We are a small farm-machinery firm. Vegetable growers ask us for a small radio-driven mower robot that runs in the furrow between crop ridges and cuts the weeds on its floor, a job now done with a hoe. We build in small batches to order, and growers repair their machines with hand tools and parts they can buy.

Many furrows end at a fence, so it must mow equally well in both directions. Leaves hang over the ridge flanks and must be kept off the cutter, yet the machine mustn't plough the ridge. The operator sets the cutting height by hand, without tools. Two people load it into a van. It works among stones, mud and rain, and runs on the 36 V tool packs growers already own. Anyone nearby must be able to stop it at once.

| Need | Target or limit |
|---|---|
| Yearly volume | 50 |
| Furrow | floor 250 mm wide, flanks at 45° |
| Length × width × height | at most 1,200 × 450 × 600 mm |
| Mass with battery | at most 25 kg |
| Strip cut in one pass | at least 180 mm |
| Cutting height | any from 40 to 75 mm |
| Width shielded from the cutter | at least 350 mm |
| Speed | at least 0.7 m/s |
| Climb on loose soil | 10° |
| Cross slope | stands on 10°, however it is steered |
| Turning radius at the headland | at most 1.8 m |
| Run on one pack | 0.5 h at a mean 250 W |
| Weather | IP44 |
| Blades at rest after a stop, even without supply | within 3 s |
| All drives off after loss of radio | within 1 s |
| Cost to make | at most €5,000 |

The designer's answer:

**A 250 mm floor and two directions**

Mowing both ways puts the cutter in the middle, with wheels at both ends. I take 22 kg, or 216 N, and double it for shocks.

The simplest chassis is rigid and skid-steered. With a guard between the wheels, the wheelbase comes to 786 mm. At a friction of 0.6, turning on the spot needs 216 N × 0.6 × 393 mm = 51 N m. The furrow allows a track of only 138 mm, and four wheels at 8 N m peak then give at most 4 × 60 N × 69 mm = 17 N m. It can't turn. So each wheel pair sits on an arm that swivels about a king pin 169 mm inboard of the axle. With both arms at 15° the turning radius is 1.5 m.

A steering motor on each arm would be the usual answer, but the cost aim speaks against two more geared drives. The speed difference of an arm's two wheels can steer it: 2 × 26 N × 69 mm = 3.6 N m rated. A friction damper holds the angle when the wheels stand: 145 N × 0.3 × 38 mm = 1.7 N m. I estimate another 1 N m for bushes and tyres. The margin is small: the motors' peak is 8.3 N m, but at a friction of 0.6 the tyres slip at 2 × 54 N × 0.6 × 69 mm = 4.5 N m. Rolling resistance on soil takes 2 × 11 N × 69 mm = 1.5 N m of that, which leaves 3.0 for the 2.7 needed. A Hall sensor at each pivot closes the loop. In the narrowest furrow only 12 mm is left beside each tyre, so there the arms are pinned straight by two index plungers each.

The 265 × 88 mm foam barrow tyres can't puncture. Between them lies 50 mm, of which the arm takes 18. A right-angle gearmotor won't fit in the remaining 16 mm a side, so each drive goes inside its wheel. A 42 × 77 mm planetary gearmotor sits in a turned housing that is also the stub axle. The hub runs outside on two 50 × 65 × 7 mm bearings, and a dog takes only torque from the shaft. Climbing 10° needs 38 N, and soil at 0.2 rolling resistance 43 N. That is 2.7 N m a wheel against 3.5 rated. At 60 rpm it does 0.83 m/s.

**Carrying the cutter**

The frame is a portal: four posts and two rails of 20 mm square tube under a 5 mm shelf, open below for the cutter. A shocked axle load of 216 N, 225 mm outside the posts, gives 49 N m. Two posts of 787 mm³ each see about 31 MPa, roughly half of what I allow 6063 beside a weld. Steel tubes and shelf of the same size would add 3.3 kg and break the mass limit.

Most of the frame, yokes and arms is flat laser-cut plate, TIG-welded in a jig. At 50 a year this needs no other tooling, and it serves the cost aim. Welding pulls plates out of line, so pivots, plunger holes and axle threads are made afterwards.

Two people lift it by a handle at each end of the folded cover. An 8 mm rod 20 mm out would leave 16 mm for fingers, tight in gloves, so it stands 50 mm out and leaves 46. Half of 25 kg, doubled for shocks, is 245 N, or 12.3 N m at the cover's wall. Each leg takes half of that, 130 MPa at its tapped end, and pulls its M4 screw with about 2 kN, half of what yields it. A strap inside spreads the load over 144 mm of the 2 mm wall, which sees about 73 MPa.

For height I could move the wheels or the cutter. Moving the wheels means lifting the whole robot to adjust it, so the cutter hangs on a carriage between two slotted guide plates. Acetal blocks slide there without grease, and a hand knob clamps each end. At 1.5 N m an M8 pulls about 940 N. With friction of 0.15, each end holds 140 N, more than its 108 N share if the whole robot sits on the cutter. A shock doubles that share and needs 2.3 N m, and acetal creeps, so larger knobs with spring washers must be added. The slot's ends limit the cut to 30 and 88 mm.

A 50 mm outrunner drives the cutter directly, so there is no belt to tension. Three hardened 420 blades swing from a 160 mm stainless disc and fold back from stones. Their circle is 220 mm, and at 4,500 rpm the tips do 52 m/s. Losing one blade leaves about 260 N turning, too much overhang for the motor's own bearings, so a 20 × 32 × 7 mm bearing sits close above the disc. A dome 11 mm below the edges touches ground before they do.

**Shielding leaves without ploughing**

A fixed guard 400 mm wide would have its skirts 19 mm above ground at the lowest cut. There the furrow is only 288 mm wide, and it would plough. So the guard is two hinged stainless wings that the flanks push up. At 30° the skirt's outer edge is 108 mm high and 220 mm from the centre, where the flank is 233 mm out.

A ridge can push a wing with 216 × 69 / (220 + 69) = 52 N before the near wheels lift. On a 176 mm lever that is 9 N m at the stop, far too much for ears of 1.5 mm hinge sheet. A forked stop grips the carriage plate from both sides, like a spanner, and takes this moment itself.

**Current, rain and the stop**

The electronics go into a bought enclosure on a tray over the shelf, with the 36 V pack beside it. A 4 Ah pack gives 144 Wh / 250 W = 0.58 h. A folded cover roofs both and stays open along the sides, so that the pack slides out. A block through the box floor leads the drivers' heat into the tray.

Either contact of the stop button cuts all drives, one through the contactor and one through the brake relay. At rest the relay lays a 1 ohm resistor across the drivers, so the motors brake without supply. Restarting takes a separate button.

A 14 mm conduit runs to each frame end and splits into two wheel cables, which loop past the pivot and are tied to the arm. The cutter cable has a loop that pays out as the carriage drops.

**Small batches**

Only the rims get a mould. Eight identical halves a robot make 400 a year from one tool without slides. The hub covers and the battery dock are printed in nylon.

The frame is welded and dressed first, then the carriage goes in with motor and wings. Yokes and arms follow, then drives, wheels, the wired box, the blades, the cover and the pack. In service, a drive comes off its arm by three screws once its wheel is off, and the blade disc by three under the dome.

**Against the brief**

Still missing from the model that follows are the larger knobs and the curtains, brakes and seals asked for below, with 3 kg left for them; all four hold up its release.

- Furrow: it fits, with 226 mm over the tyres with the arms straight, and the wings ride up 45° flanks within their 30° of lift. Pinned straight it can't steer, so whether the flanks alone keep it on course is to be tested.
- Size: met; 1,051 × 400 × 524 mm, and 440 mm wide with both wings up, within 1,200 × 450 × 600.
- Mass: 22 kg by estimate without these additions, to be weighed with them.
- Strip, cutting height and shield: met; 220 mm against 180, 30 to 88 mm against 40 to 75, and 400 mm against 350.
- Speed: met at rated speed, 0.83 m/s against 0.7. Climb: enough torque on paper, to be tested on soil.
- Turning radius: met by geometry, 1.5 m against 1.8; steering on heavy ground is to be tested, and if it fails, each arm needs a steering motor.
- Cross slope: to be tested. I estimate that it tips at 17° straight and 11° with both arms to one side, which is why the swing ends at 15°. The tilt cut-out stops the drives at 14° and 8°, so in that pose it should stand on 10° but won't drive. The pack's housing will raise the centre of mass, so these angles must be worked out again, and the swing cut if needed.
- Run: 0.58 h on a new pack if the mean of 250 W holds; to be tested. Worn below 125 Wh, a pack falls short and must be replaced.
- IP44: missed at the pack and its terminals, which are only roofed, and at the cutter motor, whose drum has 3 mm weep holes. Box and wheel drives are sealed for it, but the hub covers still need gaskets; to be tested. The pack needs a closed housing with a sealed door, and the weep holes need drain plugs that keep out splashes and a 1 mm wire.
- Blade stop: I expect 2.5 s. Radio loss: the controller is to cut all drives after 0.5 s. Both are to be tested.
- Cost: not costed; parts and hours must be priced against the €5,000 before release. Wheel steering, flat welded plates, stock tyres and the single mould serve it.
- Volume: met; no process here needs more than 50 a year.
- Stop by anyone nearby: open; whoever reaches for the button on top risks flying stones until the curtains are proved.
- Repair: mostly by screws, but changing the pressed wheel bearings with hand tools is to be tried.

Two hazards remain. The guard is open at front and rear, where weeds enter, so stones can leave there and people must keep away. Chain curtains must close both ends, further out than the wings, which end only 116 - 110 = 6 mm beyond the blade tips, so that weeds can't push the chains into the blades. Room for them before the swinging wheels must be checked, and whether they stop stones and still let weeds in is to be tested. There is no holding brake: it creeps on a ramp and must be parked on level ground. Spring-applied brakes must hold the wheels without supply, on 10° at the full 25 kg with 43 N × 133 mm = 5.7 N m in all; room for them has yet to be found.

design.py (build123d, millimetres) builds the pieces and their assembly, and ends with product, the parts list, where each made piece names the folder of its shop programs. Its other words: bodies: what moves as one, the first standing still; joins: how the copies of a body hold; joints: a tree, each at 0 in the pose drawn; stops: copies that meet at the end of a range; rolls: how it runs on the floor; cables: drawn only; order: each copy with the way it comes from, and how far; show: about six seconds of the product at work; along: threaded on before the wire is fixed; yearly: how many are made in a year; spec: the ratings, loads, sizes and flows of such a product; drives: what moves each axis; tools: tool points with their payload. Part 1 of 4:

FILE: design.py
"""Radio-driven furrow mower: a portal frame over a winged cutter, between two swivelling arms with four in-wheel drives."""
import math

from build123d import *


# ---------------------------------------------------------------- sizes
CLEAR = {3: 3.4, 4: 4.5, 5: 5.5, 6: 6.6, 8: 9}  # clearance holes
PITCH = {3: 0.5, 4: 0.7, 5: 0.8, 6: 1.0, 8: 1.25, 12: 1.75}  # coarse threads
SINK_D = 9  # countersink for ISO 10642 M4
LEAD = 0.5  # lead-in chamfers
TIGHT, SNUG, SLIP, PIN_GRIP = 0.045, 0.015, 0.02, 0.03  # under size: the bearing seats of wheel hub and drum, the shafts in inner rings, dowel holes
DRAFT = 1  # of moulded walls
LASER_PLAY, PRINT_PLAY = 0.2, 0.4  # a side, in a laser-cut hole and on a printed face

# Frame
TUBE, TUBE_WALL, VENT_D = 20, 2, 4
POST_X, POST_Y = 168, 40
FRAME_X, FRAME_Y = POST_X + TUBE / 2, POST_Y + TUBE / 2
RAIL_L = 2 * POST_X - TUBE
FOOT_Z, FOOT_T, FOOT_R, FOOT_H, FOOT_HALF = 148, 3, 3, 18, 56
SHELF_Z, SHELF_T = 348, 5
SHELF_TOP, POST_L = SHELF_Z + SHELF_T, SHELF_Z - FOOT_Z
SHELF_X, SHELF_Y, EAR_Y, EAR_ROOT_X, EAR_TIP_X = 187, 119, 147, 147, 171
GLAND_SLOT_X, GLAND_SLOT_W = (36, 124), 36
END_T, END_HALF, END_H, END_HOLE = 5, 69, 66, 24
YOKE_BOLT_Z, YOKE_BOLT_PITCH = 213, (122, 42)
SHELF_POINTS_X, SHELF_POINTS_Y = (75, 150), 102  # tapped for accessories, and plugged
CHEEK_T, CHEEK_Z, CHEEK_SCREW, CHEEK_HOLE, CHEEK_HOLE_D = 3, (189, 240), (154, 234), (146, 223), 4
GUIDE_X, GUIDE_T, GUIDE_HALF, GUIDE_Z = 137, 6, 31, 126
TONGUE_HALF, TONGUE_Z = 14, 100  # guides the lowered block over 85 mm, so that a pull at one knob can't cock the carriage
GUIDE_SLOT_W, GUIDE_EAR_R, CONDUIT_Z, TEE_M = 8.8, 15, 271, 20  # the slot takes the square neck of DIN 603 M8, 8.58 at most
PROFILE_W, PROFILE_H, PROFILE_L, PROFILE_SCREW_Y = 40, 20, 67, 84  # 20 x 40 profile with 6 mm slots
PROFILE_SLOT = [(3.1, 0), (3.1, 1.8), (5.5, 1.8), (5.5, 3.4), (2.8, 6.1)]  # half a slot: across, deep
PROFILE_PORT = 4.2

# Arm joint
PIVOT_X = 224
SWING = 15  # with both arms at their stops to one side, it still stands on a 10 degree side slope
YOKE_X = FRAME_X + END_T
YOKE_BACK_T, YOKE_T, YOKE_Z = 5, 6, (178, 253)  # the room between its plates
YOKE_TOP = YOKE_Z[1] + YOKE_T
YOKE_PAD, YOKE_LEG_W, YOKE_BAR, YOKE_HALF = 23, 18, 14, 62
PLUNGER_Y, PLUNGER_PIN, PLUNGER_LIFT, PLUNGER_PITCH, PLUNGER_FLANGE, BALL_D, BALL_Z = 48, 6, 6, 32, 4, 20, 27
KINGPIN_D, KINGPIN_PLAY, KINGPIN_M, KINGPIN_STEM, KINGPIN_AF, KINGPIN_PROUD = 16, 0.04, 12, 24, 13, 6
BUSH_D, BUSH_L, BUSH_FLANGE, BUSH_T, BUSH_PLAY = 18, 17, 24, 1, 0.6
PIVOT_D, PIVOT_FLAT = 32, 13
DISC_T, DISC_BACK, DISC_FRONT, DISC_RING = 5, 10, 31, 22
INDEX_HALF, STOP_HALF, JIG_HOLE_R, JIG_HOLE_ANGLE = 58, 60, 42, 54
PILLAR_D, PILLAR_Y = 10, 38
STOP_PIN_D, STOP_PIN_L, STOP_PIN_Y = 8, 14, 20
STOP_PIN_X = -(DISC_BACK + STOP_PIN_D / 2 + STOP_PIN_Y * math.sin(math.radians(SWING))) / math.cos(math.radians(SWING))
STUD_M, STUD_L, STUD_TAP, STUD_SLOT = 6, 35, 8, 6.8  # the arm's friction damper, under the far pillar; yokes and arms take it on either side
FRICTION_D, FRICTION_BORE, FRICTION_T, THRUST_T = 18, 6.4, 1.5, 1.6
SPRING_D, SPRING_BORE, SPRING_T, SPRING_FREE, SPRING_SQUEEZE, SPRINGS = 12.5, 6.2, 0.35, 0.8, 0.3, 4  # DIN 2093 C, in series: 145 N, and 1.7 N m on the arm
MAGNET_D, MAGNET_R, TAIL_W = 6, 24.5, 12
SENSOR, SENSOR_Z, SENSOR_BOSS, SENSOR_LEAD_Z = (36, 28, 15), 200, 12, 208
ARM_T, ARM_GAP, ARM_Z, ARM_KNEE_X, ARM_BELLY_X = 6, 6, (184, 247), 313, 295
ARM_FACE = ARM_GAP / 2 + ARM_T
TIE_X, TIE_Z, TIE_PITCH, TIE_HOLE = 273, 216, 13, 4
PIVOT_Z = YOKE_Z[0] + BUSH_T
PIVOT_L = YOKE_Z[1] - BUSH_T - BUSH_PLAY - PIVOT_Z

# Wheel: heights are measured along the axle from the middle of the arm
TYRE_D, TRACK, WHEEL_X = 265, 138, 393
AXLE_Z, TYRE_MID = TYRE_D / 2, TRACK / 2
TREAD_BLOCKS, TREAD_FILL, TREAD_H, TREAD_MIDDLE = 28, 0.76, 3.5, 9
TYRE_WALL = [(68, 30.5), (92, 44), (116, 35.5), (126.5, 19)]  # radius and half width: at the rim, widest, at the shoulder, at the crown's edge
TREAD_ROWS = [(0, [(123, 7.5), (132, 8), (130.5, 19), (121, 18.5)]), (0.5, [(119, 19.5), (129.5, 22), (124.5, 31.5), (115, 26.5)]),
              (0.5, [(114, 28), (122, 34), (114.5, 39.5), (109, 32)])]  # stagger and section of the blocks, from the crown outward
TREAD_NOTCH, TYRE_RING, TYRE_RING_D = 2.4, (101, 43), 2  # two notches in each shoulder block; radius and half width of the sidewall's ring
RIM_D, RIM_FLANGE_D, RIM_WALL, RIM_WEB, BEAD_HALF = 102, 130, 3, 4, 27  # 4 inch rim
TYRE_BORE, TYRE_BEAD = 98.5, BEAD_HALF + 0.5  # free sizes: it is stretched over the rim and squeezed between the flanges
CAP_D, CAP_T, CAP_RIBS, CAP_BOSS_D = 135, 2, 7, 22
CAP_Z = TYRE_MID + BEAD_HALF + RIM_WALL
CAP_TOP = CAP_Z + 3
HOUSING_D, HOUSING_FLANGE, HOUSING_PILOT, HOUSING_BORE, HOUSING_WALL = 76, 22, 48, 43, 5
AXLE_BOLT_R, AXLE_BOLT_ANGLES, SPIGOT_L, LEAD_ANGLE = 33, (30, 150, 270), 8, 135  # bolts from the motor's lead, and that from the arm's outward way
AXLE_DOWEL_D, AXLE_DOWEL_L, AXLE_DOWEL_PLAY = 5, 28, 0.3  # opposite the lead
MOTOR_CABLE, CABLE_NOTCH, CABLE_SEAL, CABLE_SEAL_L = 6.5, 9.5, 10, 15  # the square seal's free size; its wall is squeezed by a seventh
CABLE_Z = ARM_FACE + CABLE_NOTCH / 2
SEAL_D, SEAL_W, SEAL_Z, SEAL_CONE, ABUTMENT_D = 55, 8, 29, 2.5, 53  # a 6810 needs a shoulder of 52 at least
BEARING_D, BEARING_OD, BEARING_W, BEARING_Z = 50, 65, 7, (38, 70)  # 6810
SLEEVE_OD, SLEEVE_BORE, SLEEVE_L = 54, BEARING_D + 0.3, BEARING_Z[1] - BEARING_Z[0] - BEARING_W  # between the inner rings
COLLAR_D, COLLAR_L = 60.2, 9  # centres it in the hub until the stub axle is in
CLIP_GROOVE, CLIP_SLOT, CLIP_T = 47, 2.15, 2  # DIN 471
CLIP_Z = BEARING_Z[1] + BEARING_W
GEAR_D, GEAR_FACE, GEAR_L, GEARBOX_L, GEAR_BOSS, GEAR_BOLT_R, GEAR_SHAFT, KEY_W, KEY_L = 42, 80, 77, 50, 22, 17, 12, 4, 10
HUB_D, HUB_Z, HUB_SHOULDER, HUB_FLANGE_D, HUB_FLANGE_T, RIM_BOLT_R = 72, (28, 96), 61, 95.6, 8, 42
DOG_Z, DOG_T, DOG_W, DOG_BOSS_R, DOG_PLAY, KEYWAY_TO = 86, 12, 12, 16, 0.8, 7.8

# Carriage and cutter, at the top of their travel
DROP, CUT_Z = 58, 88
DECK_Z, DECK_T, DECK_HALF, DECK_LIP = 149, 5, 48, 52  # its edges reach past the hinges' axes into the stop forks, and its lips leave no finger's gap to the wings
DECK_TOP = DECK_Z + DECK_T
BLOCK_T, BLOCK_W, BLOCK_H, BLOCK_SCREW_Y, BLOCK_TAP = 16, 56, 89, 18, 14
BLOCK_X, BLOCK_SET = GUIDE_X - BLOCK_T, 1
BLOCK_NOTCH_Z, BLOCK_NOTCH_W, BLOCK_NOTCH_DEEP, BLOCK_NOTCH_IN = (195, 222), 5, 6, 3
KNOB_Z, KNOB_D, KNOB_H, KNOB_TURNS = 213, 38, 20, 7
KEEPER_D, KEEPER_DEEP = 16, 2  # recess for the washer that keeps the clamp bolt in
GUIDE_PIN_D, GUIDE_PIN_L, GUIDE_PIN_Z, GUIDE_PIN_GRIP = 8, 20, (196, 230), 0.1
CAN_D, CAN_H, CAN_BORE, CAN_LID, CAN_FLANGE_D, CAN_FLANGE_T, CAN_FLATS, CAN_CABLE_X = 60, 45, 56, 4, 86, 4, 64, 20
CAN_BOLTS, MOTOR_BOLT_R = (73, 18), 15
CUTTER_CABLE, GROMMET_D, GROMMET_H = 8, 11, 5
MOTOR_D, MOTOR_L, MOTOR_SHAFT, MOTOR_FLAT = 50, 65, 10, 9
MOTOR_TOP = DECK_TOP + CAN_H - CAN_LID
MOTOR_Z = MOTOR_TOP - MOTOR_L
DRUM_Z, DRUM_FLANGE_T, DRUM_BORE, DRUM_NOSE_D, DRUM_LIP, DRUM_PILOT_H = 102, 6, 52, 42, 29, 8
SPINDLE_D, SPINDLE_OD, SPINDLE_W, SPINDLE_Z = 20, 32, 7, 105  # 6804
RING_GROOVE, RING_SLOT, RING_T = 33.7, 1.3, 1.2  # DIN 472
WEEP_D, WEEP_Z = 3, SPINDLE_Z + SPINDLE_W + 2
BLADE_T, BLADE_W, BLADE_L, BLADE_R, BLADE_BEVEL, BLADE_HOLE, BLADES = 2, 22, 42, 68, 30, 8.3, 3
CUTTER_D, CUTTER_T, CUTTER_BOLT_R, ARBOR_D, SHOULDER_L = 160, 2, 18.5, 25.4, 2.5
CUTTER_Z = CUT_Z + SHOULDER_L
ARBOR_Z, ARBOR_FLANGE_D, ARBOR_FLANGE_T, ARBOR_NECK, SHAFT_END_Z = 87, 50, 8, 23, 92
ARBOR_FLOAT = 0.8  # the motor locates the hub lengthwise, so its shoulder stays clear of the bearing
ARBOR_FLANGE_Z = CUTTER_Z + CUTTER_T
SET_SCREW_Z, SET_SCREW_L = ARBOR_FLANGE_Z + ARBOR_FLANGE_T / 2, 10
SET_SCREW_WELL = (ARBOR_FLANGE_D - MOTOR_SHAFT) / 2 - SET_SCREW_L
DOME_D, DOME_H, DOME_FLAT_D, DOME_R, DOME_WELL_D, DOME_WELL = 70, 10, 32, 25, 11, 5

# Wings
WING_T, WING_BEND_R, WING_ROOT, WING_HALF, WING_SHOULDER, WING_NOSE_HALF, WING_REACH, WING_SKIRT, WING_CORNER = 2, 2, 56, 116, 155, 40, 196, 77, 12
WING_RELIEF, WING_LAP, WING_LIFT = 1.2, 0.2, 30
HINGE_X, HINGE_Y, HINGE_Z, HINGE_L, HINGE_D, HINGE_T, HINGE_EAR, HINGE_PITCH = 72, 44, 158, 50, 7, 1.5, 18, 42
FORK_X, FORK_T, FORK_SCREW_Y = 105, 12, (66, 86)
FORK_JAW, FORK_TAIL = 40, 90  # its reach under the carriage plate and under the wing
FORK_RAMP, FORK_RELIEF = (-4, 1), 1.5  # lead-in from the upper jaw to the throat's roof, and room under the plate's edge as the fork swings

# Tray, cover and handles
SPACER_H, TRAY_T, TRAY_X, TRAY_Y, TRAY_WAIST = 10, 3, 169, 86, 78
TRAY_Z = SHELF_TOP + SPACER_H
TRAY_TOP = TRAY_Z + TRAY_T
TAB_X, TAB_Y, TAB_SCREWS = (78, 143), 106, (222, 190)
COVER_T, COVER_R, COVER_HALF, COVER_W, COVER_H = 2, 2, 172, 272, 141
COVER_SLOT, COVER_SLOT_X, COVER_SCREW_X, COVER_SCREW_Y = (104, 54), 21, 180.5, (-128, 0, 128)
HANDLE_D = 8
END_HANDLE = dict(span=120, rise=50, bend=10, tap=4, deep=8.5)  # leaves 46 mm for a gloved hand
STRAP_W, STRAP_T = 24, 3
SIDE_HANDLE = dict(span=70, rise=34, bend=10, tap=5, deep=12)
END_HANDLE_Z, SIDE_HANDLE_Y = 414, 94
LAMP_X, LAMP_Y, LAMP_SIZE, LAMP_PITCH, LAMP_LENS, LAMP_LENS_H = 161, 65, (16, 36, 27), 22, (13, 32), 5
BATTERY_X, BATTERY_W, BATTERY_Y, BATTERY_H, BATTERY_CORNER = -110, 77, (-85, 48), 100, 6
DOCK_W, DOCK_T, DOCK_H, DOCK_SLOT, DOCK_MOUTH, DOCK_LIP, DOCK_END, DOCK_SCREWS = 70, 8, 20, 58, 51, 6, 14, (36, 100)  # sizes of the pack's rails
DOCK_FLARE, DOCK_FLARE_L = 2, 5  # lead-in of walls, floor and lips
DOCK_PLAY, CATCH_Y, CATCH_SIZE = PRINT_PLAY, -76, (24, 6, 3)

# Control box
BOX_X, BOX_L, BOX_W, BOX_H, BOX_WALL, BOX_R = 51, 202, 148, 84, 3, 8
BOX_RIM, BOX_RIM_T, LID_H, LATCH_X, LATCH_W = (220, 162), 8, 26, 77, 21
RIB_W, RIB_H, LID_RIB_X, LID_TAB = 2, 2, 98, (52, 42, 4)  # ribs beside the latches and at the lid's corners; the finger tab's root, tip and reach
LID_Z = TRAY_TOP + BOX_H
LID_TOP = LID_Z + LID_H
STOP_X, BUTTON_X, PANEL_HOLE = 0, 53, 22.3
STOP_H, STOP_COLLAR, BUTTON_COLLAR = 48, (36, 22), (29.5, 11)
SOCKET_X, SOCKET_Z, SOCKET_D, SOCKET_PITCH = (54, 104), 400, 20, 38
TRUNK_D = 14
POWER_WIRE, TWIN, POLE = 3.6, 2.2, 3.6  # 2.5 mm2; half the pitch of a twin gland, and of an XT60 plug
FLOOR_GLANDS = {"A": 36, "B": 70, "cutter": 124}
BOX_END, END_GLAND_Y, END_GLANDS = BOX_X - BOX_L / 2, 55, {"battery": 428, "lamps": 402}  # behind the pack, clear of the handles
CHASSIS_Z, CHASSIS_T, CHASSIS_R, CHASSIS_X, CHASSIS_HALF, CHASSIS_H, CHASSIS_UPRIGHT_X = 374, 3, 3, (-44, 147), 68, 68, 30
CHASSIS_TOP = CHASSIS_Z + CHASSIS_T
CHASSIS_SCREWS = [(-36, -60), (-36, 60), (140, -60), (88, -12)]
CHASSIS_SLOT_W = 34
HEAT_AT, HEAT_SIZE, HEAT_PITCH, HEAT_PLAY, HEAT_SEAL = (118, 34), (32, 25), (20, 13), 0.5, (5, 6)  # under the cutter driver; the seal's width and free height
BOARD_X, BOARD_SIZE, BOARD_T, BOARD_HOLES, STANDOFF_H = -10, (68, 108), 1.6, (56, 96), 8
BOARD_Z = CHASSIS_TOP + STANDOFF_H
BOARD_PLUGS = {"battery": (-12, 45), "power": (12, 45), "receiver": (28, 19), "cutter": (28, 6), "contactor": (28, -9.5), "relay": (28, -22.5), "angle B": (28, -33),
               "wheels A": (-12, -48), "wheels B": (12, -48), "lamps": (-28, 19), "auxiliary": (-28, 9.5), "service": (-28, -3), "lid": (-28, -18), "angle A": (-28, -33)}
EAR_IN, EAR_T = 4, 2  # the screw ears of the bought modules
MODULES = {"Brake resistor": ((66, 16, 16), (56, 51)), "Receiver": ((48, 22, 12), (58, 30)), "Cutter driver": ((56, 40, 20), (118, 41)),
           "Brake relay": ((42, 28, 30), (80, -37)), "Contactor": ((42, 28, 30), (125, -37))}  # size and place
WHEEL_DRIVER, WHEEL_DRIVER_X, WHEEL_DRIVER_Z = (54, 34, 14), (60, 117), 422

UP = (Align.CENTER, Align.CENTER, Align.MIN)
DOWN = (Align.CENTER, Align.CENTER, Align.MAX)
CUT = Mode.SUBTRACT


# ---------------------------------------------------------------- helpers
def polar(radius, angles):
    return [(radius * math.cos(math.radians(a)), radius * math.sin(math.radians(a))) for a in angles]


def corners(pitch, x=0, y=0):
    return [(x + i * pitch[0] / 2, y + j * pitch[1] / 2) for i in (-1, 1) for j in (-1, 1)]


def mirrored(points):
    """A half outline above the x axis, closed by its mirror image."""
    return [*points, *[(x, -y) for x, y in reversed(points)]]


def section(points):
    """The half section (diameter, height) of a round piece."""
    with BuildSketch(Plane.XZ) as half:
        Polygon(*[(d / 2, z) for d, z in points], align=None)
    return half.sketch


def rounded(points, plane=Plane.XY):
    """An outline through (x, y) or (x, y, corner radius)."""
    with BuildSketch(plane) as outline:
        Polygon(*[p[:2] for p in points], align=None)
        for x, y, radius in (p for p in points if len(p) > 2):
            fillet(outline.vertices().sort_by_distance((x, y, 0))[0], radius)
    return outline.sketch


def both_sides(points):
    return [*points, *[(p[0], -p[1], *p[2:]) for p in reversed(points)]]


def tap_drill_depth(m, deep):
    """How far the tap drill's full diameter goes under a blind thread."""
    return deep + 2 * PITCH[m]


def blind_thread(m, deep):
    """The room of a blind tapped hole that rises from z = 0."""
    core, floor = m - PITCH[m], tap_drill_depth(m, deep)
    with BuildPart() as room:
        revolve(section([(0, 0), (m, 0), (m, deep), (core, deep), (core, floor), (0, floor + 0.3 * core)]), Axis.Z)
    return room.part


def at(origin, z_dir=(0, 0, 1), x_dir=None):
    return Plane(origin=origin, x_dir=x_dir or ((0, 1, 0) if abs(z_dir[0]) == 1 else (1, 0, 0)), z_dir=z_dir).location


def under(x, y, z):
    return at((x, y, z), (0, 0, -1))


# ---------------------------------------------------------------- frame
def square_tube(length):
    with BuildPart() as tube:
        with BuildSketch():
            RectangleRounded(TUBE, TUBE, 1)
            Rectangle(TUBE - 2 * TUBE_WALL, TUBE - 2 * TUBE_WALL, mode=CUT)
        extrude(amount=length)
    return tube.part


def make_post():
    return square_tube(POST_L)


def make_top_rail():
    with BuildPart() as rail:
        add(square_tube(RAIL_L))
        with Locations(at((0, -TUBE / 2, RAIL_L / 2), (0, -1, 0))):
            Hole(VENT_D / 2, 2 * TUBE_WALL)
    return rail.part


COVER_SCREWS = [(s * COVER_SCREW_X, y) for s in (-1, 1) for y in COVER_SCREW_Y]
SIDE_HANDLE_SCREWS = corners((SIDE_HANDLE["span"], 2 * SIDE_HANDLE_Y))
PROFILE_SCREWS = corners((PROFILE_W / 2, 2 * PROFILE_SCREW_Y))
SHELF_SCREWS = [p for x in SHELF_POINTS_X for p in corners((2 * x, 2 * SHELF_POINTS_Y))]


def make_shelf():
    side = [(EAR_ROOT_X, SHELF_Y, 10), (EAR_TIP_X, EAR_Y, 8), (SHELF_X, EAR_Y, 8)]
    with BuildPart() as shelf:
        extrude(rounded(both_sides([*[(-x, y, r) for x, y, r in reversed(side)], *side])), SHELF_T, dir=(0, 0, 1))
        with BuildSketch():
            SlotCenterPoint((sum(GLAND_SLOT_X) / 2, 0), (GLAND_SLOT_X[1], 0), GLAND_SLOT_W)
            for d, points in ((4, COVER_SCREWS + SHELF_SCREWS), (5, corners(TAB_SCREWS)), (CLEAR[5], SIDE_HANDLE_SCREWS + PROFILE_SCREWS)):
                with Locations(*points):
                    Circle(d / 2)
        extrude(amount=SHELF_T, mode=CUT)
    return shelf.part


def make_end_plate():
    with BuildPart() as plate:
        with BuildSketch():
            RectangleRounded(2 * END_HALF, END_H, 6)
            Circle(END_HOLE / 2, mode=CUT)  # the clamp bolt goes in here
            with Locations(*corners(YOKE_BOLT_PITCH)):
                Circle(CLEAR[5] / 2, mode=CUT)
        extrude(amount=END_T)
    return plate.part


def make_cheek():
    """With true lengths along x and true heights along y."""
    with BuildPart() as cheek:
        with BuildSketch():
            with Locations((GUIDE_X, CHEEK_Z[0])):
                Rectangle(FRAME_X - GUIDE_X, CHEEK_Z[1] - CHEEK_Z[0], align=(Align.MIN, Align.MIN))
            for d, point in ((4, CHEEK_SCREW), (CHEEK_HOLE_D, CHEEK_HOLE)):
                with Locations(point):
                    Circle(d / 2, mode=CUT)
        extrude(amount=CHEEK_T)
    return cheek.part


def make_guide_plate():
    """Across the robot along x, with true heights along y. The slot's ends stop the carriage."""
    side = [(TONGUE_HALF, TONGUE_Z, 6), (GUIDE_HALF, GUIDE_Z, 6), (GUIDE_HALF, CHEEK_Z[0], 6), (FRAME_Y, CHEEK_Z[0]), (FRAME_Y, CHEEK_Z[1]), (GUIDE_EAR_R, CHEEK_Z[1], 6), (GUIDE_EAR_R, CONDUIT_Z)]
    low, high = GUIDE_PIN_Z[0] - DROP, GUIDE_PIN_Z[1]
    with BuildPart() as plate:
        with BuildSketch():
            add(rounded([*side, *[(-p[0], *p[1:]) for p in reversed(side)]]))
            with Locations((0, CONDUIT_Z)):
                Circle(GUIDE_EAR_R)
                Circle(TEE_M / 2 + LASER_PLAY, mode=CUT)  # M20 stem of the cable tee
            with Locations((0, (low + high) / 2)):
                SlotOverall(high - low + GUIDE_PIN_D, GUIDE_SLOT_W, rotation=90, mode=CUT)
        extrude(amount=GUIDE_T)
    return plate.part


FOOT_L, FOOT_NOTCH = FRAME_X - BLOCK_X, GUIDE_X + GUIDE_T - BLOCK_X
FOOT_RELIEF = 6, 22  # room for the clamp bolt's head


def make_foot():
    outer = FOOT_R + FOOT_T
    half = [(FOOT_HALF, 0, outer), (FOOT_HALF, -FOOT_H), (FOOT_HALF - FOOT_T, -FOOT_H), (FOOT_HALF - FOOT_T, -FOOT_T, FOOT_R)]
    with BuildPart() as foot:
        extrude(rounded([*half, *[(-p[0], *p[1:]) for p in reversed(half)]], Plane.YZ), FOOT_L, dir=(1, 0, 0))
        Box(2 * FOOT_NOTCH, 2 * GUIDE_HALF, 4 * FOOT_T, mode=CUT)  # the slide block passes here
        Box(2 * (FOOT_NOTCH + FOOT_RELIEF[0]), FOOT_RELIEF[1], 4 * FOOT_T, mode=CUT)
        with Locations(*[(POST_X - BLOCK_X, s * POST_Y) for s in (-1, 1)]):
            Hole(VENT_D / 2, FOOT_T)  # drains the post
    return foot.part


def profile_sketch():
    slot = [*PROFILE_SLOT, *[(-a, b) for a, b in reversed(PROFILE_SLOT)]]
    cell = PROFILE_H / 2
    with BuildSketch() as profile:
        Rectangle(PROFILE_W, PROFILE_H)
        for s in (-1, 1):
            with Locations(*[Pos(s * cell, 0) * Rot(0, 0, a) * Pos(0, -cell) for a in (0, 180, 90 * s)]):
                Polygon(*slot, align=None, mode=CUT)
            with Locations((s * cell, 0)):
                Circle(PROFILE_PORT / 2, mode=CUT)
        Polygon(*mirrored([(-6.1, 2.8), (-2.7, 6.2), (-2.7, 8.2), (2.7, 8.2), (2.7, 6.2), (6.1, 2.8)]), align=None, mode=CUT)
    return profile.sketch


def make_accessory_rail():
    with BuildPart() as rail:
        extrude(profile_sketch(), PROFILE_L)
    return rail.part


def handle(span, rise, bend, tap, deep):
    tapped_end = blind_thread(tap, deep)
    with BuildPart() as loop:
        with BuildLine(Plane.XZ) as path:
            FilletPolyline((-span / 2, 0), (-span / 2, rise), (span / 2, rise), (span / 2, 0), radius=bend)
        with BuildSketch():
            with Locations((-span / 2, 0)):
                Circle(HANDLE_D / 2)
        sweep(path=path.line)
        with Locations((-span / 2, 0), (span / 2, 0)):
            add(tapped_end, mode=CUT)
    return loop.part


def make_end_handle():
    return handle(**END_HANDLE)


def make_handle_strap():
    """Spreads an end handle's load over the cover's thin wall."""
    with BuildPart() as strap:
        with BuildSketch():
            SlotCenterToCenter(END_HANDLE["span"], STRAP_W)
            with Locations(*[(s * END_HANDLE["span"] / 2, 0) for s in (-1, 1)]):
                Circle(CLEAR[4] / 2, mode=CUT)
        extrude(amount=STRAP_T)
    return strap.part


def make_side_handle():
    return handle(**SIDE_HANDLE)


# ---------------------------------------------------------------- arm joint; the flat pieces have the pivot as their origin
YOKE_ROOT = YOKE_X - PIVOT_X
PLUNGER_SCREWS = corners((PLUNGER_PITCH, 2 * PLUNGER_Y))
PLUNGER_PLACES = [(0, -PLUNGER_Y), (0, PLUNGER_Y)]
PLUNGER_HOLE, INDEX_HOLE, KINGPIN_HOLE = PLUNGER_PIN + 0.2, PLUNGER_PIN + 0.5, KINGPIN_M + 0.2
STOP_PINS = [(STOP_PIN_X, s * STOP_PIN_Y) for s in (-1, 1)]
INDEX_HOLES = [*polar(PLUNGER_Y, [s * (90 - a) for s in (-1, 1) for a in (0, SWING)]), *polar(JIG_HOLE_R, (-JIG_HOLE_ANGLE, JIG_HOLE_ANGLE))]
STUD_HOLES, MAGNET_AT, MAGNET_HOLE = [(0, -PILLAR_Y), (0, PILLAR_Y)], (-MAGNET_R, 0), MAGNET_D + 0.1
SENSOR_SCREWS = [(s * (SENSOR[0] / 2 - EAR_IN), SENSOR_Z - YOKE_BOLT_Z) for s in (-1, 1)]


def make_yoke_back():
    with BuildPart() as plate:
        with BuildSketch():
            with Locations((0, sum(YOKE_Z) / 2 - YOKE_BOLT_Z)):
                RectangleRounded(2 * END_HALF, YOKE_Z[1] - YOKE_Z[0], 6)
            with Locations(*corners(YOKE_BOLT_PITCH)):
                Circle(CLEAR[5] / 2, mode=CUT)
            with Locations(*SENSOR_SCREWS):
                Circle(3 / 2, mode=CUT)
            with Locations((0, SENSOR_LEAD_Z - YOKE_BOLT_Z)):
                Circle(SENSOR_BOSS / 2 + LASER_PLAY, mode=CUT)  # the angle sensor's lead and plug pass here
        extrude(amount=YOKE_BACK_T)
    return plate.part


def make_yoke_top():
    inner, outer = PLUNGER_Y - YOKE_LEG_W / 2, PLUNGER_Y + YOKE_LEG_W / 2
    half = [(-YOKE_BAR, inner, 6), (YOKE_ROOT, inner), (YOKE_ROOT, outer), (YOKE_PAD, outer, 4), (YOKE_PAD, inner, 4), (YOKE_BAR, inner, 3)]
    with BuildPart() as plate:
        extrude(rounded(both_sides(half)), YOKE_T, dir=(0, 0, 1))
        with BuildSketch():
            with Locations(*PLUNGER_SCREWS):
                Circle(4 / 2)
            with Locations(*PLUNGER_PLACES):
                Circle(PLUNGER_HOLE / 2)
        extrude(amount=YOKE_T, mode=CUT)
        with Locations((0, 0, YOKE_T)):
            CounterSinkHole(KINGPIN_D / 2, KINGPIN_D / 2 + LEAD, YOKE_T, 90)
    return plate.part


def make_yoke_bottom():
    with BuildPart() as plate:
        extrude(rounded(both_sides([(YOKE_ROOT, YOKE_HALF), (YOKE_PAD, YOKE_HALF, 30)])), YOKE_T, dir=(0, 0, 1))
        with BuildSketch():
            Circle(KINGPIN_HOLE / 2)
            with Locations(*STOP_PINS):
                Circle((STOP_PIN_D - PIN_GRIP) / 2)
            with PolarLocations(0, 2):
                SlotArc(CenterArc((0, 0), PILLAR_Y, 88 - SWING, 2 * SWING + 4, mode=Mode.PRIVATE), STUD_SLOT)  # the damper's stud runs here
        extrude(amount=YOKE_T, mode=CUT)
    return plate.part


KINGPIN_L = YOKE_TOP + KINGPIN_PROUD - YOKE_Z[0]
KINGPIN_FIT = KINGPIN_D - KINGPIN_PLAY
KINGPIN_PROFILE = [(KINGPIN_M - 3, -KINGPIN_STEM), (KINGPIN_M, 1.5 - KINGPIN_STEM), (KINGPIN_M, 0), (KINGPIN_FIT - 2 * LEAD, 0), (KINGPIN_FIT, LEAD),
                   (KINGPIN_FIT, KINGPIN_L - LEAD), (KINGPIN_FIT - 2 * LEAD, KINGPIN_L)]


def make_king_pin():
    with BuildPart() as pin:
        revolve(section([(0, -KINGPIN_STEM), *KINGPIN_PROFILE, (0, KINGPIN_L)]), Axis.Z)
        with Locations(*[(0, s * KINGPIN_AF, KINGPIN_L) for s in (-1, 1)]):
            Box(2 * KINGPIN_D, KINGPIN_AF, KINGPIN_PROUD - 1, align=DOWN, mode=CUT)  # spanner flats
    return pin.part


def make_pivot_tube():
    with BuildPart() as tube:
        Cylinder(PIVOT_D / 2, PIVOT_L, align=UP)
        Cylinder(BUSH_D / 2, PIVOT_L, align=UP, mode=CUT)
        chamfer(tube.edges().filter_by(GeomType.CIRCLE), LEAD)
        with Locations((PIVOT_FLAT, 0, ARM_Z[0] - PIVOT_Z)):
            Box(PIVOT_D, PIVOT_D, ARM_Z[1] - ARM_Z[0], align=(Align.MIN, Align.CENTER, Align.MIN), mode=CUT)  # seat of the arm plates
    return tube.part


def joint_disc(half, back_r, front_r):
    with BuildSketch() as disc:
        add(rounded(both_sides([(-DISC_BACK, half, back_r), (DISC_FRONT, half, front_r)])))
        Circle(DISC_RING)
        Circle(PIVOT_D / 2 + LASER_PLAY, mode=CUT)
    return disc.sketch


def make_index_plate():
    with BuildPart() as plate:
        extrude(joint_disc(INDEX_HALF, 12, 18), DISC_T)
        with Locations(*INDEX_HOLES):
            Cylinder(INDEX_HOLE / 2, DISC_T, align=UP, mode=CUT)
    return plate.part


def make_stop_plate():
    with BuildPart() as plate:
        with BuildSketch():
            add(joint_disc(STOP_HALF, 14, 26))
            with Locations(MAGNET_AT):
                Circle(TAIL_W / 2)  # the tail swings its magnet under the angle sensor
                Rectangle(MAGNET_R - PIVOT_D / 2 - 2, TAIL_W, align=(Align.MIN, Align.CENTER))
                Circle(MAGNET_HOLE / 2, mode=CUT)
            with Locations(*STUD_HOLES):
                Circle(STUD_M / 2, mode=CUT)
        extrude(amount=DISC_T)
    return plate.part


def make_angle_sensor():
    with BuildPart() as sensor:
        add(module(SENSOR))
        with Locations((0, SENSOR_LEAD_Z - SENSOR_Z)):
            Cylinder(SENSOR_BOSS / 2, YOKE_BACK_T + END_T, align=DOWN)  # pilot, and grip of the lead
    return sensor.part


def make_disc_spring():
    """As fitted."""
    high = SPRING_FREE - SPRING_SQUEEZE
    with BuildPart() as spring:
        revolve(section([(SPRING_D, 0), (SPRING_D, SPRING_T), (SPRING_BORE, high), (SPRING_BORE, high - SPRING_T)]), Axis.Z)
    return spring.part


def make_pillar():
    tapped_end = blind_thread(STUD_M, STUD_TAP)
    with BuildPart() as pillar:
        Cylinder(PILLAR_D / 2, ARM_Z[1] - ARM_Z[0], align=UP)
        add(tapped_end, mode=CUT)
    return pillar.part


AXLE_TAPS = polar(AXLE_BOLT_R, [LEAD_ANGLE + s * a for s in (-1, 1) for a in AXLE_BOLT_ANGLES])
AXLE_DOWEL = polar(-AXLE_BOLT_R, [LEAD_ANGLE])[0]


def axle_holes():
    """Three threads for each housing, and the dowel that clocks both; they are made in line through the welded arm."""
    with BuildSketch() as holes:
        Circle(HOUSING_PILOT / 2 + LASER_PLAY)
        with Locations(*AXLE_TAPS):
            Circle(5 / 2)
        with Locations(AXLE_DOWEL):
            Circle((AXLE_DOWEL_D - PIN_GRIP) / 2)
    return holes.sketch


TIE_HOLES = [(TIE_X - WHEEL_X, TIE_Z - AXLE_Z + s * TIE_PITCH / 2) for s in (-1, 1)]


def make_arm_plate():
    """The axle is its origin."""
    root, low, high, radius = PIVOT_X + PIVOT_FLAT - WHEEL_X, ARM_Z[0] - AXLE_Z, ARM_Z[1] - AXLE_Z, HOUSING_D / 2 + 1
    knee, belly = Vector(ARM_KNEE_X - WHEEL_X, high), Vector(ARM_BELLY_X - WHEEL_X, low)
    above, below = (polar(radius, [math.degrees(math.atan2(p.Y, p.X) + s * math.acos(radius / p.length))])[0] for p, s in ((knee, -1), (belly, 1)))
    with BuildPart() as plate:
        with BuildSketch():
            with BuildLine():
                Polyline(below, belly, (root, low), (root, high), knee, above)
                ThreePointArc(above, (radius, 0), below)
            make_face()
            add(axle_holes(), mode=CUT)
            with Locations(*TIE_HOLES):
                Circle(TIE_HOLE / 2, mode=CUT)
        extrude(amount=ARM_T)
    return plate.part


def make_axle_spacer():
    with BuildPart() as spacer:
        with BuildSketch():
            Circle(HOUSING_D / 2 + 1)
            add(axle_holes(), mode=CUT)
        extrude(amount=ARM_GAP)
    return spacer.part


# ---------------------------------------------------------------- wheel
HOUSING_START, HOUSING_END = ARM_FACE - SPIGOT_L, GEAR_FACE + HOUSING_WALL
HOUSING_FRONT = [(BEARING_D - 2 * LEAD, HOUSING_END), (BEARING_D - SLIP, HOUSING_END - LEAD), (BEARING_D - SLIP, BEARING_Z[0]), (ABUTMENT_D, BEARING_Z[0]), (SEAL_D, BEARING_Z[0] - SEAL_CONE),
                 (SEAL_D, HOUSING_FLANGE), (HOUSING_D - 2 * LEAD, HOUSING_FLANGE), (HOUSING_D, HOUSING_FLANGE - LEAD)]
HOUSING_BACK = [(HOUSING_PILOT - 2 * LEAD, HOUSING_START), (HOUSING_PILOT, HOUSING_START + LEAD), (HOUSING_PILOT, ARM_FACE), (HOUSING_D, ARM_FACE)]
HOUSING_INSIDE = [(HOUSING_BORE + 2 * LEAD, HOUSING_START), (HOUSING_BORE, HOUSING_START + LEAD), (HOUSING_BORE, GEAR_FACE), (GEAR_BOSS + 0.05, GEAR_FACE), (GEAR_BOSS + 0.05, HOUSING_END)]
GEAR_SCREWS = polar(GEAR_BOLT_R, range(45, 360, 90))
AXLE_BOLTS, HOUSING_DOWEL = polar(AXLE_BOLT_R, AXLE_BOLT_ANGLES), (-AXLE_BOLT_R, 0)


def make_motor_housing():
    """Holds the gearmotor inside and carries the wheel outside. Two stand back to back, each bolted to the arm by itself."""
    with BuildPart() as housing:
        revolve(section([*HOUSING_FRONT, *HOUSING_BACK[::-1], *HOUSING_INSIDE]), Axis.Z)
        revolve(section([(CLIP_GROOVE, CLIP_Z), (SEAL_D, CLIP_Z), (SEAL_D, CLIP_Z + CLIP_SLOT), (CLIP_GROOVE, CLIP_Z + CLIP_SLOT)]), Axis.Z, mode=CUT)
        with Locations(*[(*p, HOUSING_END) for p in GEAR_SCREWS]):
            CounterSinkHole(CLEAR[4] / 2, SINK_D / 2, HOUSING_WALL, 90)
        for d, points in ((CLEAR[5], AXLE_BOLTS), (AXLE_DOWEL_D + AXLE_DOWEL_PLAY, [HOUSING_DOWEL])):
            with Locations(*[(*p, ARM_FACE) for p in points]):
                Cylinder(d / 2, HOUSING_FLANGE - ARM_FACE, align=UP, mode=CUT)
        with Locations((0, 0, ARM_FACE + CABLE_NOTCH)):
            Box(HOUSING_D, CABLE_NOTCH, SPIGOT_L + CABLE_NOTCH, align=(Align.MIN, Align.CENTER, Align.MAX), mode=CUT)  # the motor's lead is laid in, with its plug on
    return housing.part


def make_wheel_cable_seal():
    """Slit, so that it wraps round the lead; the arm shuts it in its notch."""
    with BuildPart() as seal:
        Box(CABLE_SEAL, CABLE_SEAL, CABLE_SEAL_L, align=UP)
        Cylinder(MOTOR_CABLE / 2, CABLE_SEAL_L, align=UP, mode=CUT)
    return seal.part


def hub_outside(end, way):
    face = TYRE_MID - way * HUB_FLANGE_T / 2
    return [(HUB_D - 2 * LEAD, end), (HUB_D, end + way * LEAD), (HUB_D, face), (HUB_FLANGE_D - 2 * LEAD, face), (HUB_FLANGE_D, face + way * LEAD)]


def hub_inside(end, way, shoulder, relief=0):
    """Over the relief, the bearing drops in freely."""
    mouth = [(BEARING_OD + 3 * LEAD, end), (BEARING_OD + LEAD, end + way * LEAD), (BEARING_OD + LEAD, end + way * relief)] if relief else [(BEARING_OD + 2 * LEAD, end)]
    return [*mouth, (BEARING_OD - TIGHT, end + way * (relief + LEAD)), (BEARING_OD - TIGHT, shoulder), (HUB_SHOULDER, shoulder)]


HUB_OUTSIDE = hub_outside(HUB_Z[0], 1), hub_outside(HUB_Z[1], -1)
HUB_INSIDE = hub_inside(HUB_Z[0], 1, BEARING_Z[0] + BEARING_W), hub_inside(HUB_Z[1], -1, BEARING_Z[1], HUB_Z[1] - CLIP_Z - 1)
HUB_TAPS, RIM_SCREWS = polar(RIM_BOLT_R, range(30, 360, 60)), polar(RIM_BOLT_R, range(30, 360, 120))
NOTCH_W, NOTCH_Z, DOG_BORE = DOG_W + DOG_PLAY, DOG_Z - 0.5, GEAR_SHAFT + 0.02


def make_wheel_hub():
    with BuildPart() as hub:
        revolve(section([*HUB_OUTSIDE[0], *HUB_OUTSIDE[1][::-1], *HUB_INSIDE[1], *HUB_INSIDE[0][::-1]]), Axis.Z)
        with Locations(*[(*p, TYRE_MID) for p in HUB_TAPS]):
            Cylinder(4 / 2, HUB_FLANGE_T, mode=CUT)
        with Locations(*[Location((0, 0, NOTCH_Z), (0, 0, a)) for a in (0, 90)]):
            Box(2 * HUB_D, NOTCH_W, DOG_T, align=UP, mode=CUT)  # for the dog's arms
    return hub.part


SLEEVE_NECK = (SLEEVE_L - COLLAR_L) / 2


def make_bearing_spacer():
    """Keeps the inner rings apart; its collar holds it near the axis, and the stub axle finds its bore by the chamfer."""
    with BuildPart() as spacer:
        Cylinder(SLEEVE_OD / 2, SLEEVE_L, align=UP)
        with Locations((0, 0, SLEEVE_NECK)):
            Cylinder(COLLAR_D / 2, COLLAR_L, align=UP)
        Cylinder(SLEEVE_BORE / 2, SLEEVE_L, align=UP, mode=CUT)
        by_size = spacer.edges().filter_by(GeomType.CIRCLE).group_by(SortBy.RADIUS)
        chamfer(by_size[0] + by_size[-1], LEAD)
    return spacer.part


def dog_outline():
    with BuildSketch() as cross:
        for angle in (0, 90):
            Rectangle(HUB_D, DOG_W, rotation=angle)
        Circle(DOG_BOSS_R)
        fillet(cross.vertices().filter_by(lambda v: math.hypot(v.X, v.Y) < DOG_BOSS_R + 1), 6)
    return cross.sketch


def make_drive_dog():
    with BuildPart() as dog:
        with BuildSketch():
            add(dog_outline())
            Rectangle(KEYWAY_TO, KEY_W, align=(Align.MIN, Align.CENTER), mode=CUT)  # DIN 6885 keyway
        extrude(amount=DOG_T)
        with Locations(under(0, 0, 0)):
            CounterSinkHole(DOG_BORE / 2, DOG_BORE / 2 + LEAD, DOG_T, 90)
    return dog.part


def make_rim_half():
    """Its origin is the middle of the tyre. Two are screwed to the hub's flange, and grip the tyre's beads."""
    bore, web, top = RIM_D - 2 * RIM_WALL, HUB_FLANGE_T / 2, BEAD_HALF + RIM_WALL
    taper = lambda height: 2 * height * math.tan(math.radians(DRAFT))
    with BuildPart() as gusset:
        extrude(rounded([(HUB_D / 2 + 1, web + 1), (bore / 2 + 1, web + 1), (bore / 2 + 1, BEAD_HALF - 4), (HUB_D / 2 + 1, web + RIM_WEB + 1)], Plane.XZ), RIM_WALL, both=True)
        extrude(rounded([(-1.1, web), (1.1, web), (0.7, BEAD_HALF), (-0.7, BEAD_HALF)], Plane.YZ), RIM_D, both=True, mode=Mode.INTERSECT)
    wall = [(bore + taper(web), 0.2), (RIM_D - 2.4, 0.2), (RIM_D - taper(BEAD_HALF - 2), 2), (RIM_D, BEAD_HALF, 1), (RIM_FLANGE_D, BEAD_HALF), (RIM_FLANGE_D - taper(RIM_WALL), top), (bore, top),
            (bore - taper(top - web - RIM_WEB), web + RIM_WEB, 1), (HUB_D + 0.4 + taper(RIM_WEB), web + RIM_WEB), (HUB_D + 0.4, web), (bore, web, 0.5)]
    with BuildPart() as rim:
        revolve(rounded([(d / 2, *rest) for d, *rest in wall], Plane.XZ), Axis.Z)
        with PolarLocations(0, 6):
            add(gusset.part)
        with Locations(*[(*p, web) for p in RIM_SCREWS]):
            Cylinder(CLEAR[4] / 2, RIM_WEB, align=UP, mode=CUT)
    return rim.part


def make_hub_cover():
    bore, boss, pilot = RIM_D - 2 * RIM_WALL - 2 * PRINT_PLAY, DOG_Z + DOG_T - CAP_Z, -2.5
    top = CAP_TOP - CAP_Z
    with BuildPart() as cover:
        revolve(section([(CLEAR[5], boss), (CAP_BOSS_D, boss), (CAP_BOSS_D, 0), (bore - 4, 0), (bore - 4, pilot), (bore - 1, pilot), (bore, pilot + LEAD), (bore, 0), (CAP_D, 0),
                         (CAP_D, top - 0.5), (CAP_D - 1, top), (CAP_D - 3, top), (CAP_D - 5, CAP_T), (CAP_BOSS_D, CAP_T), (CAP_BOSS_D - 4, top), (CLEAR[5], top)]), Axis.Z)
        with BuildSketch(Plane.XY.offset(CAP_T)):
            with PolarLocations(CAP_D / 4 + 3, CAP_RIBS):
                Rectangle(CAP_D / 2 - 9, 1.6)
        extrude(amount=top - CAP_T)
    return cover.part


def make_tyre():
    """Puncture-proof foam tyre, with seven rows of blocks."""
    crown, bead, half = TYRE_D / 2, RIM_FLANGE_D / 2 + 0.5, TREAD_MIDDLE / 2
    rows = [(0.5, mirrored([(crown - 8, half + 0.5), (crown, half)])), *[(stagger, [(r, s * w) for r, w in block]) for stagger, block in TREAD_ROWS for s in (-1, 1)]]
    with BuildPart() as tyre:
        with BuildSketch(Plane.XZ):
            with BuildLine():
                for s in (-1, 1):
                    *side, edge = [(r, s * w) for r, w in TYRE_WALL]
                    Polyline((TYRE_BORE / 2, 0), (TYRE_BORE / 2, s * (BEAD_HALF - 2)), (RIM_D / 2 + 1, s * TYRE_BEAD), (bead, s * TYRE_BEAD), side[0])
                    wall = ThreePointArc(*side)
                    TangentArc(wall @ 1, edge, tangent=wall % 1)
                    RadiusArc(edge, (crown - TREAD_H, 0), s * 75)
            make_face()
        revolve(axis=Axis.Z)
        pitch = 360 / TREAD_BLOCKS
        blocks = [revolve(rounded(points, Plane.XZ.rotated((0, 0, pitch * (stagger - TREAD_FILL / 2)))), Axis.Z, pitch * TREAD_FILL, mode=Mode.PRIVATE) for stagger, points in rows]
        for k, s in ((3, -1), (4, 1)):
            (r, w), (root_r, root_w) = TREAD_ROWS[1][1][2:]
            with BuildPart(mode=Mode.PRIVATE) as shoulder:
                add(blocks[k])
                with Locations(*[Rot(0, 0, pitch * (0.5 + t * TREAD_FILL / 6)) * at((r, 0, s * w), (root_r - r, 0, s * (root_w - w)), (0, 1, 0)) for t in (-1, 1)]):
                    Box(TREAD_NOTCH, TREAD_NOTCH, 8 * TREAD_H, rotation=(0, 0, 45), mode=CUT)
            blocks[k] = shoulder.part
        with PolarLocations(0, TREAD_BLOCKS):
            add(blocks)
        with Locations((0, 0, -TYRE_RING[1]), (0, 0, TYRE_RING[1])):
            Torus(TYRE_RING[0], TYRE_RING_D / 2)
    return tyre.part

def make_gearmotor_case():
    """A flat outer-rotor motor behind a three-stage gearbox; its lead leaves at the side."""
    back, gears = GEAR_FACE - GEAR_L, GEAR_FACE - GEARBOX_L
    with BuildPart() as case:
        revolve(section([(0, back), (GEAR_D - 2, back), (GEAR_D - 1, back + LEAD), (GEAR_D - 1, gears), (GEAR_D, gears), (GEAR_D, GEAR_FACE), (GEAR_BOSS, GEAR_FACE),
                         (GEAR_BOSS, GEAR_FACE + 2), (15.1, GEAR_FACE + 2), (15.1, GEAR_FACE - 14), (0, GEAR_FACE - 14)]), Axis.Z)
        with Locations(*[(*p, GEAR_FACE) for p in GEAR_SCREWS]):
            Hole(4 / 2, 8)
    return case.part


KEY_Z = DOG_Z + DOG_T / 2
SHAFT_TOP = DOG_Z + DOG_T - 0.5


def key_shape():
    with BuildPart() as key:
        with BuildSketch(Plane(origin=(GEAR_SHAFT / 2 - 2.5, 0, KEY_Z), x_dir=(0, 0, 1), z_dir=(1, 0, 0))):
            SlotOverall(KEY_L, KEY_W)
        extrude(amount=KEY_W)
    return key.part


def make_gearmotor_shaft():
    with BuildPart() as shaft:
        revolve(section([(0, GEAR_FACE - 13.9), (15, GEAR_FACE - 13.9), (15, DOG_Z), (GEAR_SHAFT, DOG_Z), (GEAR_SHAFT, SHAFT_TOP - 0.3), (GEAR_SHAFT - 0.6, SHAFT_TOP),
                         (5, SHAFT_TOP), (5, SHAFT_TOP - 13), (0, SHAFT_TOP - 13)]), Axis.Z)
        add(key_shape(), mode=CUT)
    return shaft.part


def ring(bore, outside, height, edge=0.0):
    with BuildPart() as part:
        Cylinder(outside / 2, height, align=UP)
        Cylinder(bore / 2, height, align=UP, mode=CUT)
        if edge:
            chamfer(part.edges().filter_by(GeomType.CIRCLE), edge)
    return part.part


def outer_ring(bore, shield, outside, width):
    """A sealed bearing's outer ring, with its seals and the room of its balls."""
    with BuildPart() as part:
        revolve(section([(bore, 0.3), (shield, 0.3), (shield, 0), (outside - 0.6, 0), (outside, 0.3), (outside, width - 0.3), (outside - 0.6, width), (shield, width),
                         (shield, width - 0.3), (bore, width - 0.3)]), Axis.Z)
    return part.part


def make_lip_seal():
    with BuildPart() as seal:
        revolve(section([(SEAL_D + 2, 0), (BEARING_OD - 1, 0), (BEARING_OD, 0.7), (BEARING_OD, SEAL_W), (BEARING_OD - 2.5, SEAL_W), (BEARING_OD - 2.5, 2), (SEAL_D + 4, 2),
                         (SEAL_D + 5, 6), (SEAL_D + 3, 6), (SEAL_D, 4.5), (SEAL_D + 2, 2), (SEAL_D, 0.7)]), Axis.Z)
    return seal.part


def circlip(groove, depth, lug, gap, thickness):
    """DIN 471 with a positive depth, DIN 472 with a negative one."""
    seat = groove / 2
    with BuildPart() as clip:
        with BuildSketch():
            for reach, limit in ((depth, None), (lug, 2.6 * gap)):
                with BuildSketch(mode=Mode.PRIVATE) as band:
                    Circle(max(seat, seat + reach))
                    Circle(min(seat, seat + reach), mode=CUT)
                    if limit:
                        Rectangle(limit, groove, align=(Align.CENTER, Align.MAX), mode=Mode.INTERSECT)
                add(band.sketch)
            Rectangle(gap, groove, align=(Align.CENTER, Align.MAX), mode=CUT)
            with Locations(*[(s * 0.9 * gap, -math.sqrt((seat + lug / 2) ** 2 - (0.9 * gap) ** 2)) for s in (-1, 1)]):
                Circle(1.25, mode=CUT)
        extrude(amount=thickness)
    return clip.part


# ---------------------------------------------------------------- carriage and cutter
HINGE_SCREW_X = [s * HINGE_X + t * HINGE_PITCH / 2 for s in (-1, 1) for t in (-1, 1)]
DECK_HINGE_SCREWS = [(x, s * (HINGE_Y - HINGE_EAR)) for s in (-1, 1) for x in HINGE_SCREW_X]
BLOCK_SCREWS = corners((2 * BLOCK_X + BLOCK_T, 2 * BLOCK_SCREW_Y))
MOTOR_SCREWS = polar(MOTOR_BOLT_R, range(45, 360, 90))


def make_carriage_plate():
    end = [(BLOCK_X - 4, DECK_HALF, 3), (BLOCK_X - 4, BLOCK_W / 2, 3), (GUIDE_X - 1, BLOCK_W / 2, 2)]
    fork = FORK_X - FORK_T / 2 - 1.5
    lip = [(4 - BLOCK_X, DECK_LIP, 3), (fork, DECK_LIP, 2), (fork, DECK_HALF, 1)]
    with BuildPart() as plate:
        extrude(rounded(both_sides([*[(-x, y, r) for x, y, r in reversed(end[1:])], *lip, *end])), DECK_T, dir=(0, 0, 1))
        with BuildSketch():
            Circle(CAN_BORE / 2 + 0.15)
            for d, points in ((4, DECK_HINGE_SCREWS), (CLEAR[4], corners(CAN_BOLTS))):
                with Locations(*points):
                    Circle(d / 2)
            with Locations(*BLOCK_SCREWS):
                SlotCenterToCenter(BLOCK_SET, CLEAR[5])  # the blocks are set to the welded guides
        extrude(amount=DECK_T, mode=CUT)
    return plate.part


def make_slide_block():
    """Lies on its sliding face, with its foot at y = 0. Acetal runs dry on the guide, and doesn't seize."""
    tapped_end = blind_thread(5, BLOCK_TAP)
    with BuildPart() as block:
        extrude(rounded([(-BLOCK_W / 2, 0), (BLOCK_W / 2, 0), (BLOCK_W / 2, BLOCK_H, 8), (-BLOCK_W / 2, BLOCK_H, 8)]), BLOCK_T, dir=(0, 0, 1))
        for d, z in ((CLEAR[8], KNOB_Z), *[(GUIDE_PIN_D - GUIDE_PIN_GRIP, z) for z in GUIDE_PIN_Z]):
            with Locations(under(0, z - DECK_TOP, 0)):
                CounterSinkHole(d / 2, d / 2 + LEAD, BLOCK_T, 90)
        with Locations((0, KNOB_Z - DECK_TOP, BLOCK_T)):
            Hole(KEEPER_D / 2, KEEPER_DEEP)
        with BuildSketch(Plane.XY.offset(BLOCK_T)):
            with Locations(*[(s * BLOCK_W / 2, z - DECK_TOP) for s in (-1, 1) for z in BLOCK_NOTCH_Z]):
                SlotCenterToCenter(2 * BLOCK_NOTCH_IN, BLOCK_NOTCH_W)
        extrude(amount=-BLOCK_NOTCH_DEEP, mode=CUT)
        with Locations(*[at((s * BLOCK_SCREW_Y, 0, BLOCK_T / 2), (0, 1, 0)) for s in (-1, 1)]):
            add(tapped_end, mode=CUT)
    return block.part


CAN_OUTSIDE = [(CAN_D - 2, CAN_H), (CAN_D, CAN_H - 1), (CAN_D, CAN_FLANGE_T), (CAN_FLANGE_D, CAN_FLANGE_T), (CAN_FLANGE_D, 0)]
CAN_INSIDE = [(CAN_BORE + 2 * LEAD, 0), (CAN_BORE, LEAD), (CAN_BORE, CAN_H - CAN_LID)]


def make_motor_can():
    """Its flange and the motor's screws are bedded in sealant."""
    with BuildPart() as can:
        revolve(section([(0, CAN_H), *CAN_OUTSIDE, *CAN_INSIDE, (0, CAN_H - CAN_LID)]), Axis.Z)
        Box(2 * CAN_FLANGE_D, CAN_FLATS, CAN_H, align=UP, mode=Mode.INTERSECT)
        with Locations(*[(*p, CAN_H) for p in MOTOR_SCREWS]):
            CounterSinkHole(CLEAR[4] / 2, SINK_D / 2, CAN_LID, 90)
        with Locations((CAN_CABLE_X, 0, CAN_H)):
            Hole(GROMMET_D / 2, CAN_LID)
        with Locations(*corners(CAN_BOLTS)):
            Cylinder(CLEAR[4] / 2, CAN_FLANGE_T, align=UP, mode=CUT)
    return can.part


DRUM_TOP, DRUM_FLOOR, DRUM_PILOT, RING_Z = DECK_Z + DRUM_PILOT_H, MOTOR_Z - 2, CAN_BORE - 0.5, SPINDLE_Z + SPINDLE_W
DRUM_LOWER = [(DRUM_NOSE_D - 2, DRUM_Z), (DRUM_NOSE_D, DRUM_Z + 1), (DRUM_NOSE_D, DRUM_FLOOR - 11), (DRUM_BORE + 6, DRUM_FLOOR - 3), (DRUM_BORE + 6, DECK_Z - DRUM_FLANGE_T),
              (CAN_FLANGE_D, DECK_Z - DRUM_FLANGE_T)]
DRUM_UPPER = [(DRUM_PILOT - 2 * LEAD, DRUM_TOP), (DRUM_PILOT, DRUM_TOP - LEAD), (DRUM_PILOT, DECK_Z), (CAN_FLANGE_D, DECK_Z)]
DRUM_INSIDE = [(DRUM_BORE + 2 * LEAD, DRUM_TOP), (DRUM_BORE, DRUM_TOP - LEAD), (DRUM_BORE, DRUM_FLOOR), (SPINDLE_OD + 2, DRUM_FLOOR), (SPINDLE_OD - SNUG, DRUM_FLOOR - 1), (SPINDLE_OD - SNUG, SPINDLE_Z), (DRUM_LIP, SPINDLE_Z), (DRUM_LIP, DRUM_Z)]


def make_drum():
    """Carries the spindle bearing, and keeps weeds from winding on the shaft. The can floats on its pilot, and is screwed tight once the cutter hub has lined the motor up."""
    with BuildPart() as drum:
        revolve(section([*DRUM_LOWER, *DRUM_UPPER[::-1], *DRUM_INSIDE]), Axis.Z)
        revolve(section([(DRUM_LIP, RING_Z), (RING_GROOVE, RING_Z), (RING_GROOVE, RING_Z + RING_SLOT), (DRUM_LIP, RING_Z + RING_SLOT)]), Axis.Z, mode=CUT)
        with Locations(*[(*p, DECK_Z) for p in corners(CAN_BOLTS)]):
            Cylinder(4 / 2, DRUM_FLANGE_T, align=DOWN, mode=CUT)
        with Locations((0, 0, WEEP_Z)):
            Cylinder(WEEP_D / 2, DRUM_BORE, rotation=(90, 0, 0), mode=CUT)  # two weep holes, just over the bearing
    return drum.part


ARBOR_UPPER = [(SPINDLE_D - 2 * LEAD, MOTOR_Z), (SPINDLE_D - SLIP, MOTOR_Z - LEAD), (SPINDLE_D - SLIP, SPINDLE_Z - ARBOR_FLOAT), (ARBOR_NECK, SPINDLE_Z - ARBOR_FLOAT), (ARBOR_NECK, ARBOR_FLANGE_Z + ARBOR_FLANGE_T),
               (ARBOR_FLANGE_D, ARBOR_FLANGE_Z + ARBOR_FLANGE_T)]
ARBOR_LOWER = [(ARBOR_D - 2 * LEAD, ARBOR_Z), (ARBOR_D, ARBOR_Z + LEAD), (ARBOR_D, ARBOR_FLANGE_Z), (ARBOR_FLANGE_D, ARBOR_FLANGE_Z)]
ARBOR_BORE, ARBOR_FLOOR = MOTOR_SHAFT + 0.02, SHAFT_END_Z - 2
CUTTER_SCREWS = polar(CUTTER_BOLT_R, range(60, 360, 120))
BLADE_ANGLES = [90 + k * 360 / BLADES for k in range(BLADES)]


def make_cutter_hub():
    with BuildPart() as hub:
        revolve(section([*ARBOR_UPPER, *ARBOR_LOWER[::-1], (CLEAR[5], ARBOR_Z), (CLEAR[5], ARBOR_FLOOR), (ARBOR_BORE, ARBOR_FLOOR), (ARBOR_BORE, MOTOR_Z - LEAD),
                         (ARBOR_BORE + 2 * LEAD, MOTOR_Z)]), Axis.Z)
        with Locations(*[(*p, ARBOR_FLANGE_Z) for p in CUTTER_SCREWS]):
            Cylinder(5 / 2, ARBOR_FLANGE_T, align=UP, mode=CUT)
        with Locations(at((0, 0, SET_SCREW_Z), (1, 0, 0))):
            Cylinder(4 / 2, ARBOR_FLANGE_D, align=UP, mode=CUT)
        with Locations(at((ARBOR_FLANGE_D / 2, 0, SET_SCREW_Z), (1, 0, 0))):
            Hole(CLEAR[4] / 2, SET_SCREW_WELL)
    return hub.part


def make_blade_disc():
    with BuildPart() as disc:
        with BuildSketch():
            Circle(CUTTER_D / 2)
            Circle(ARBOR_D / 2 + 0.1, mode=CUT)
            for d, points in ((CLEAR[5], CUTTER_SCREWS), (6.2, polar(BLADE_R, BLADE_ANGLES))):
                with Locations(*points):
                    Circle(d / 2, mode=CUT)
        extrude(amount=CUTTER_T)
    return disc.part


def blade_outline():
    with BuildSketch() as outline:
        Circle(BLADE_W / 2)
        Rectangle(BLADE_L, BLADE_W, align=(Align.MIN, Align.CENTER))
        Circle(BLADE_HOLE / 2, mode=CUT)
    return outline.sketch


def make_blade():
    """Sharp on both edges; it swings back when it strikes a stone."""
    with BuildPart() as blade:
        extrude(blade_outline(), BLADE_T)
        run = BLADE_T / math.tan(math.radians(BLADE_BEVEL))
        extrude(rounded([(-BLADE_W / 2, 0), (BLADE_W / 2, 0), (BLADE_W / 2 - run, BLADE_T), (run - BLADE_W / 2, BLADE_T)], Plane.YZ), 2 * BLADE_L, both=True, mode=Mode.INTERSECT)
    return blade.part
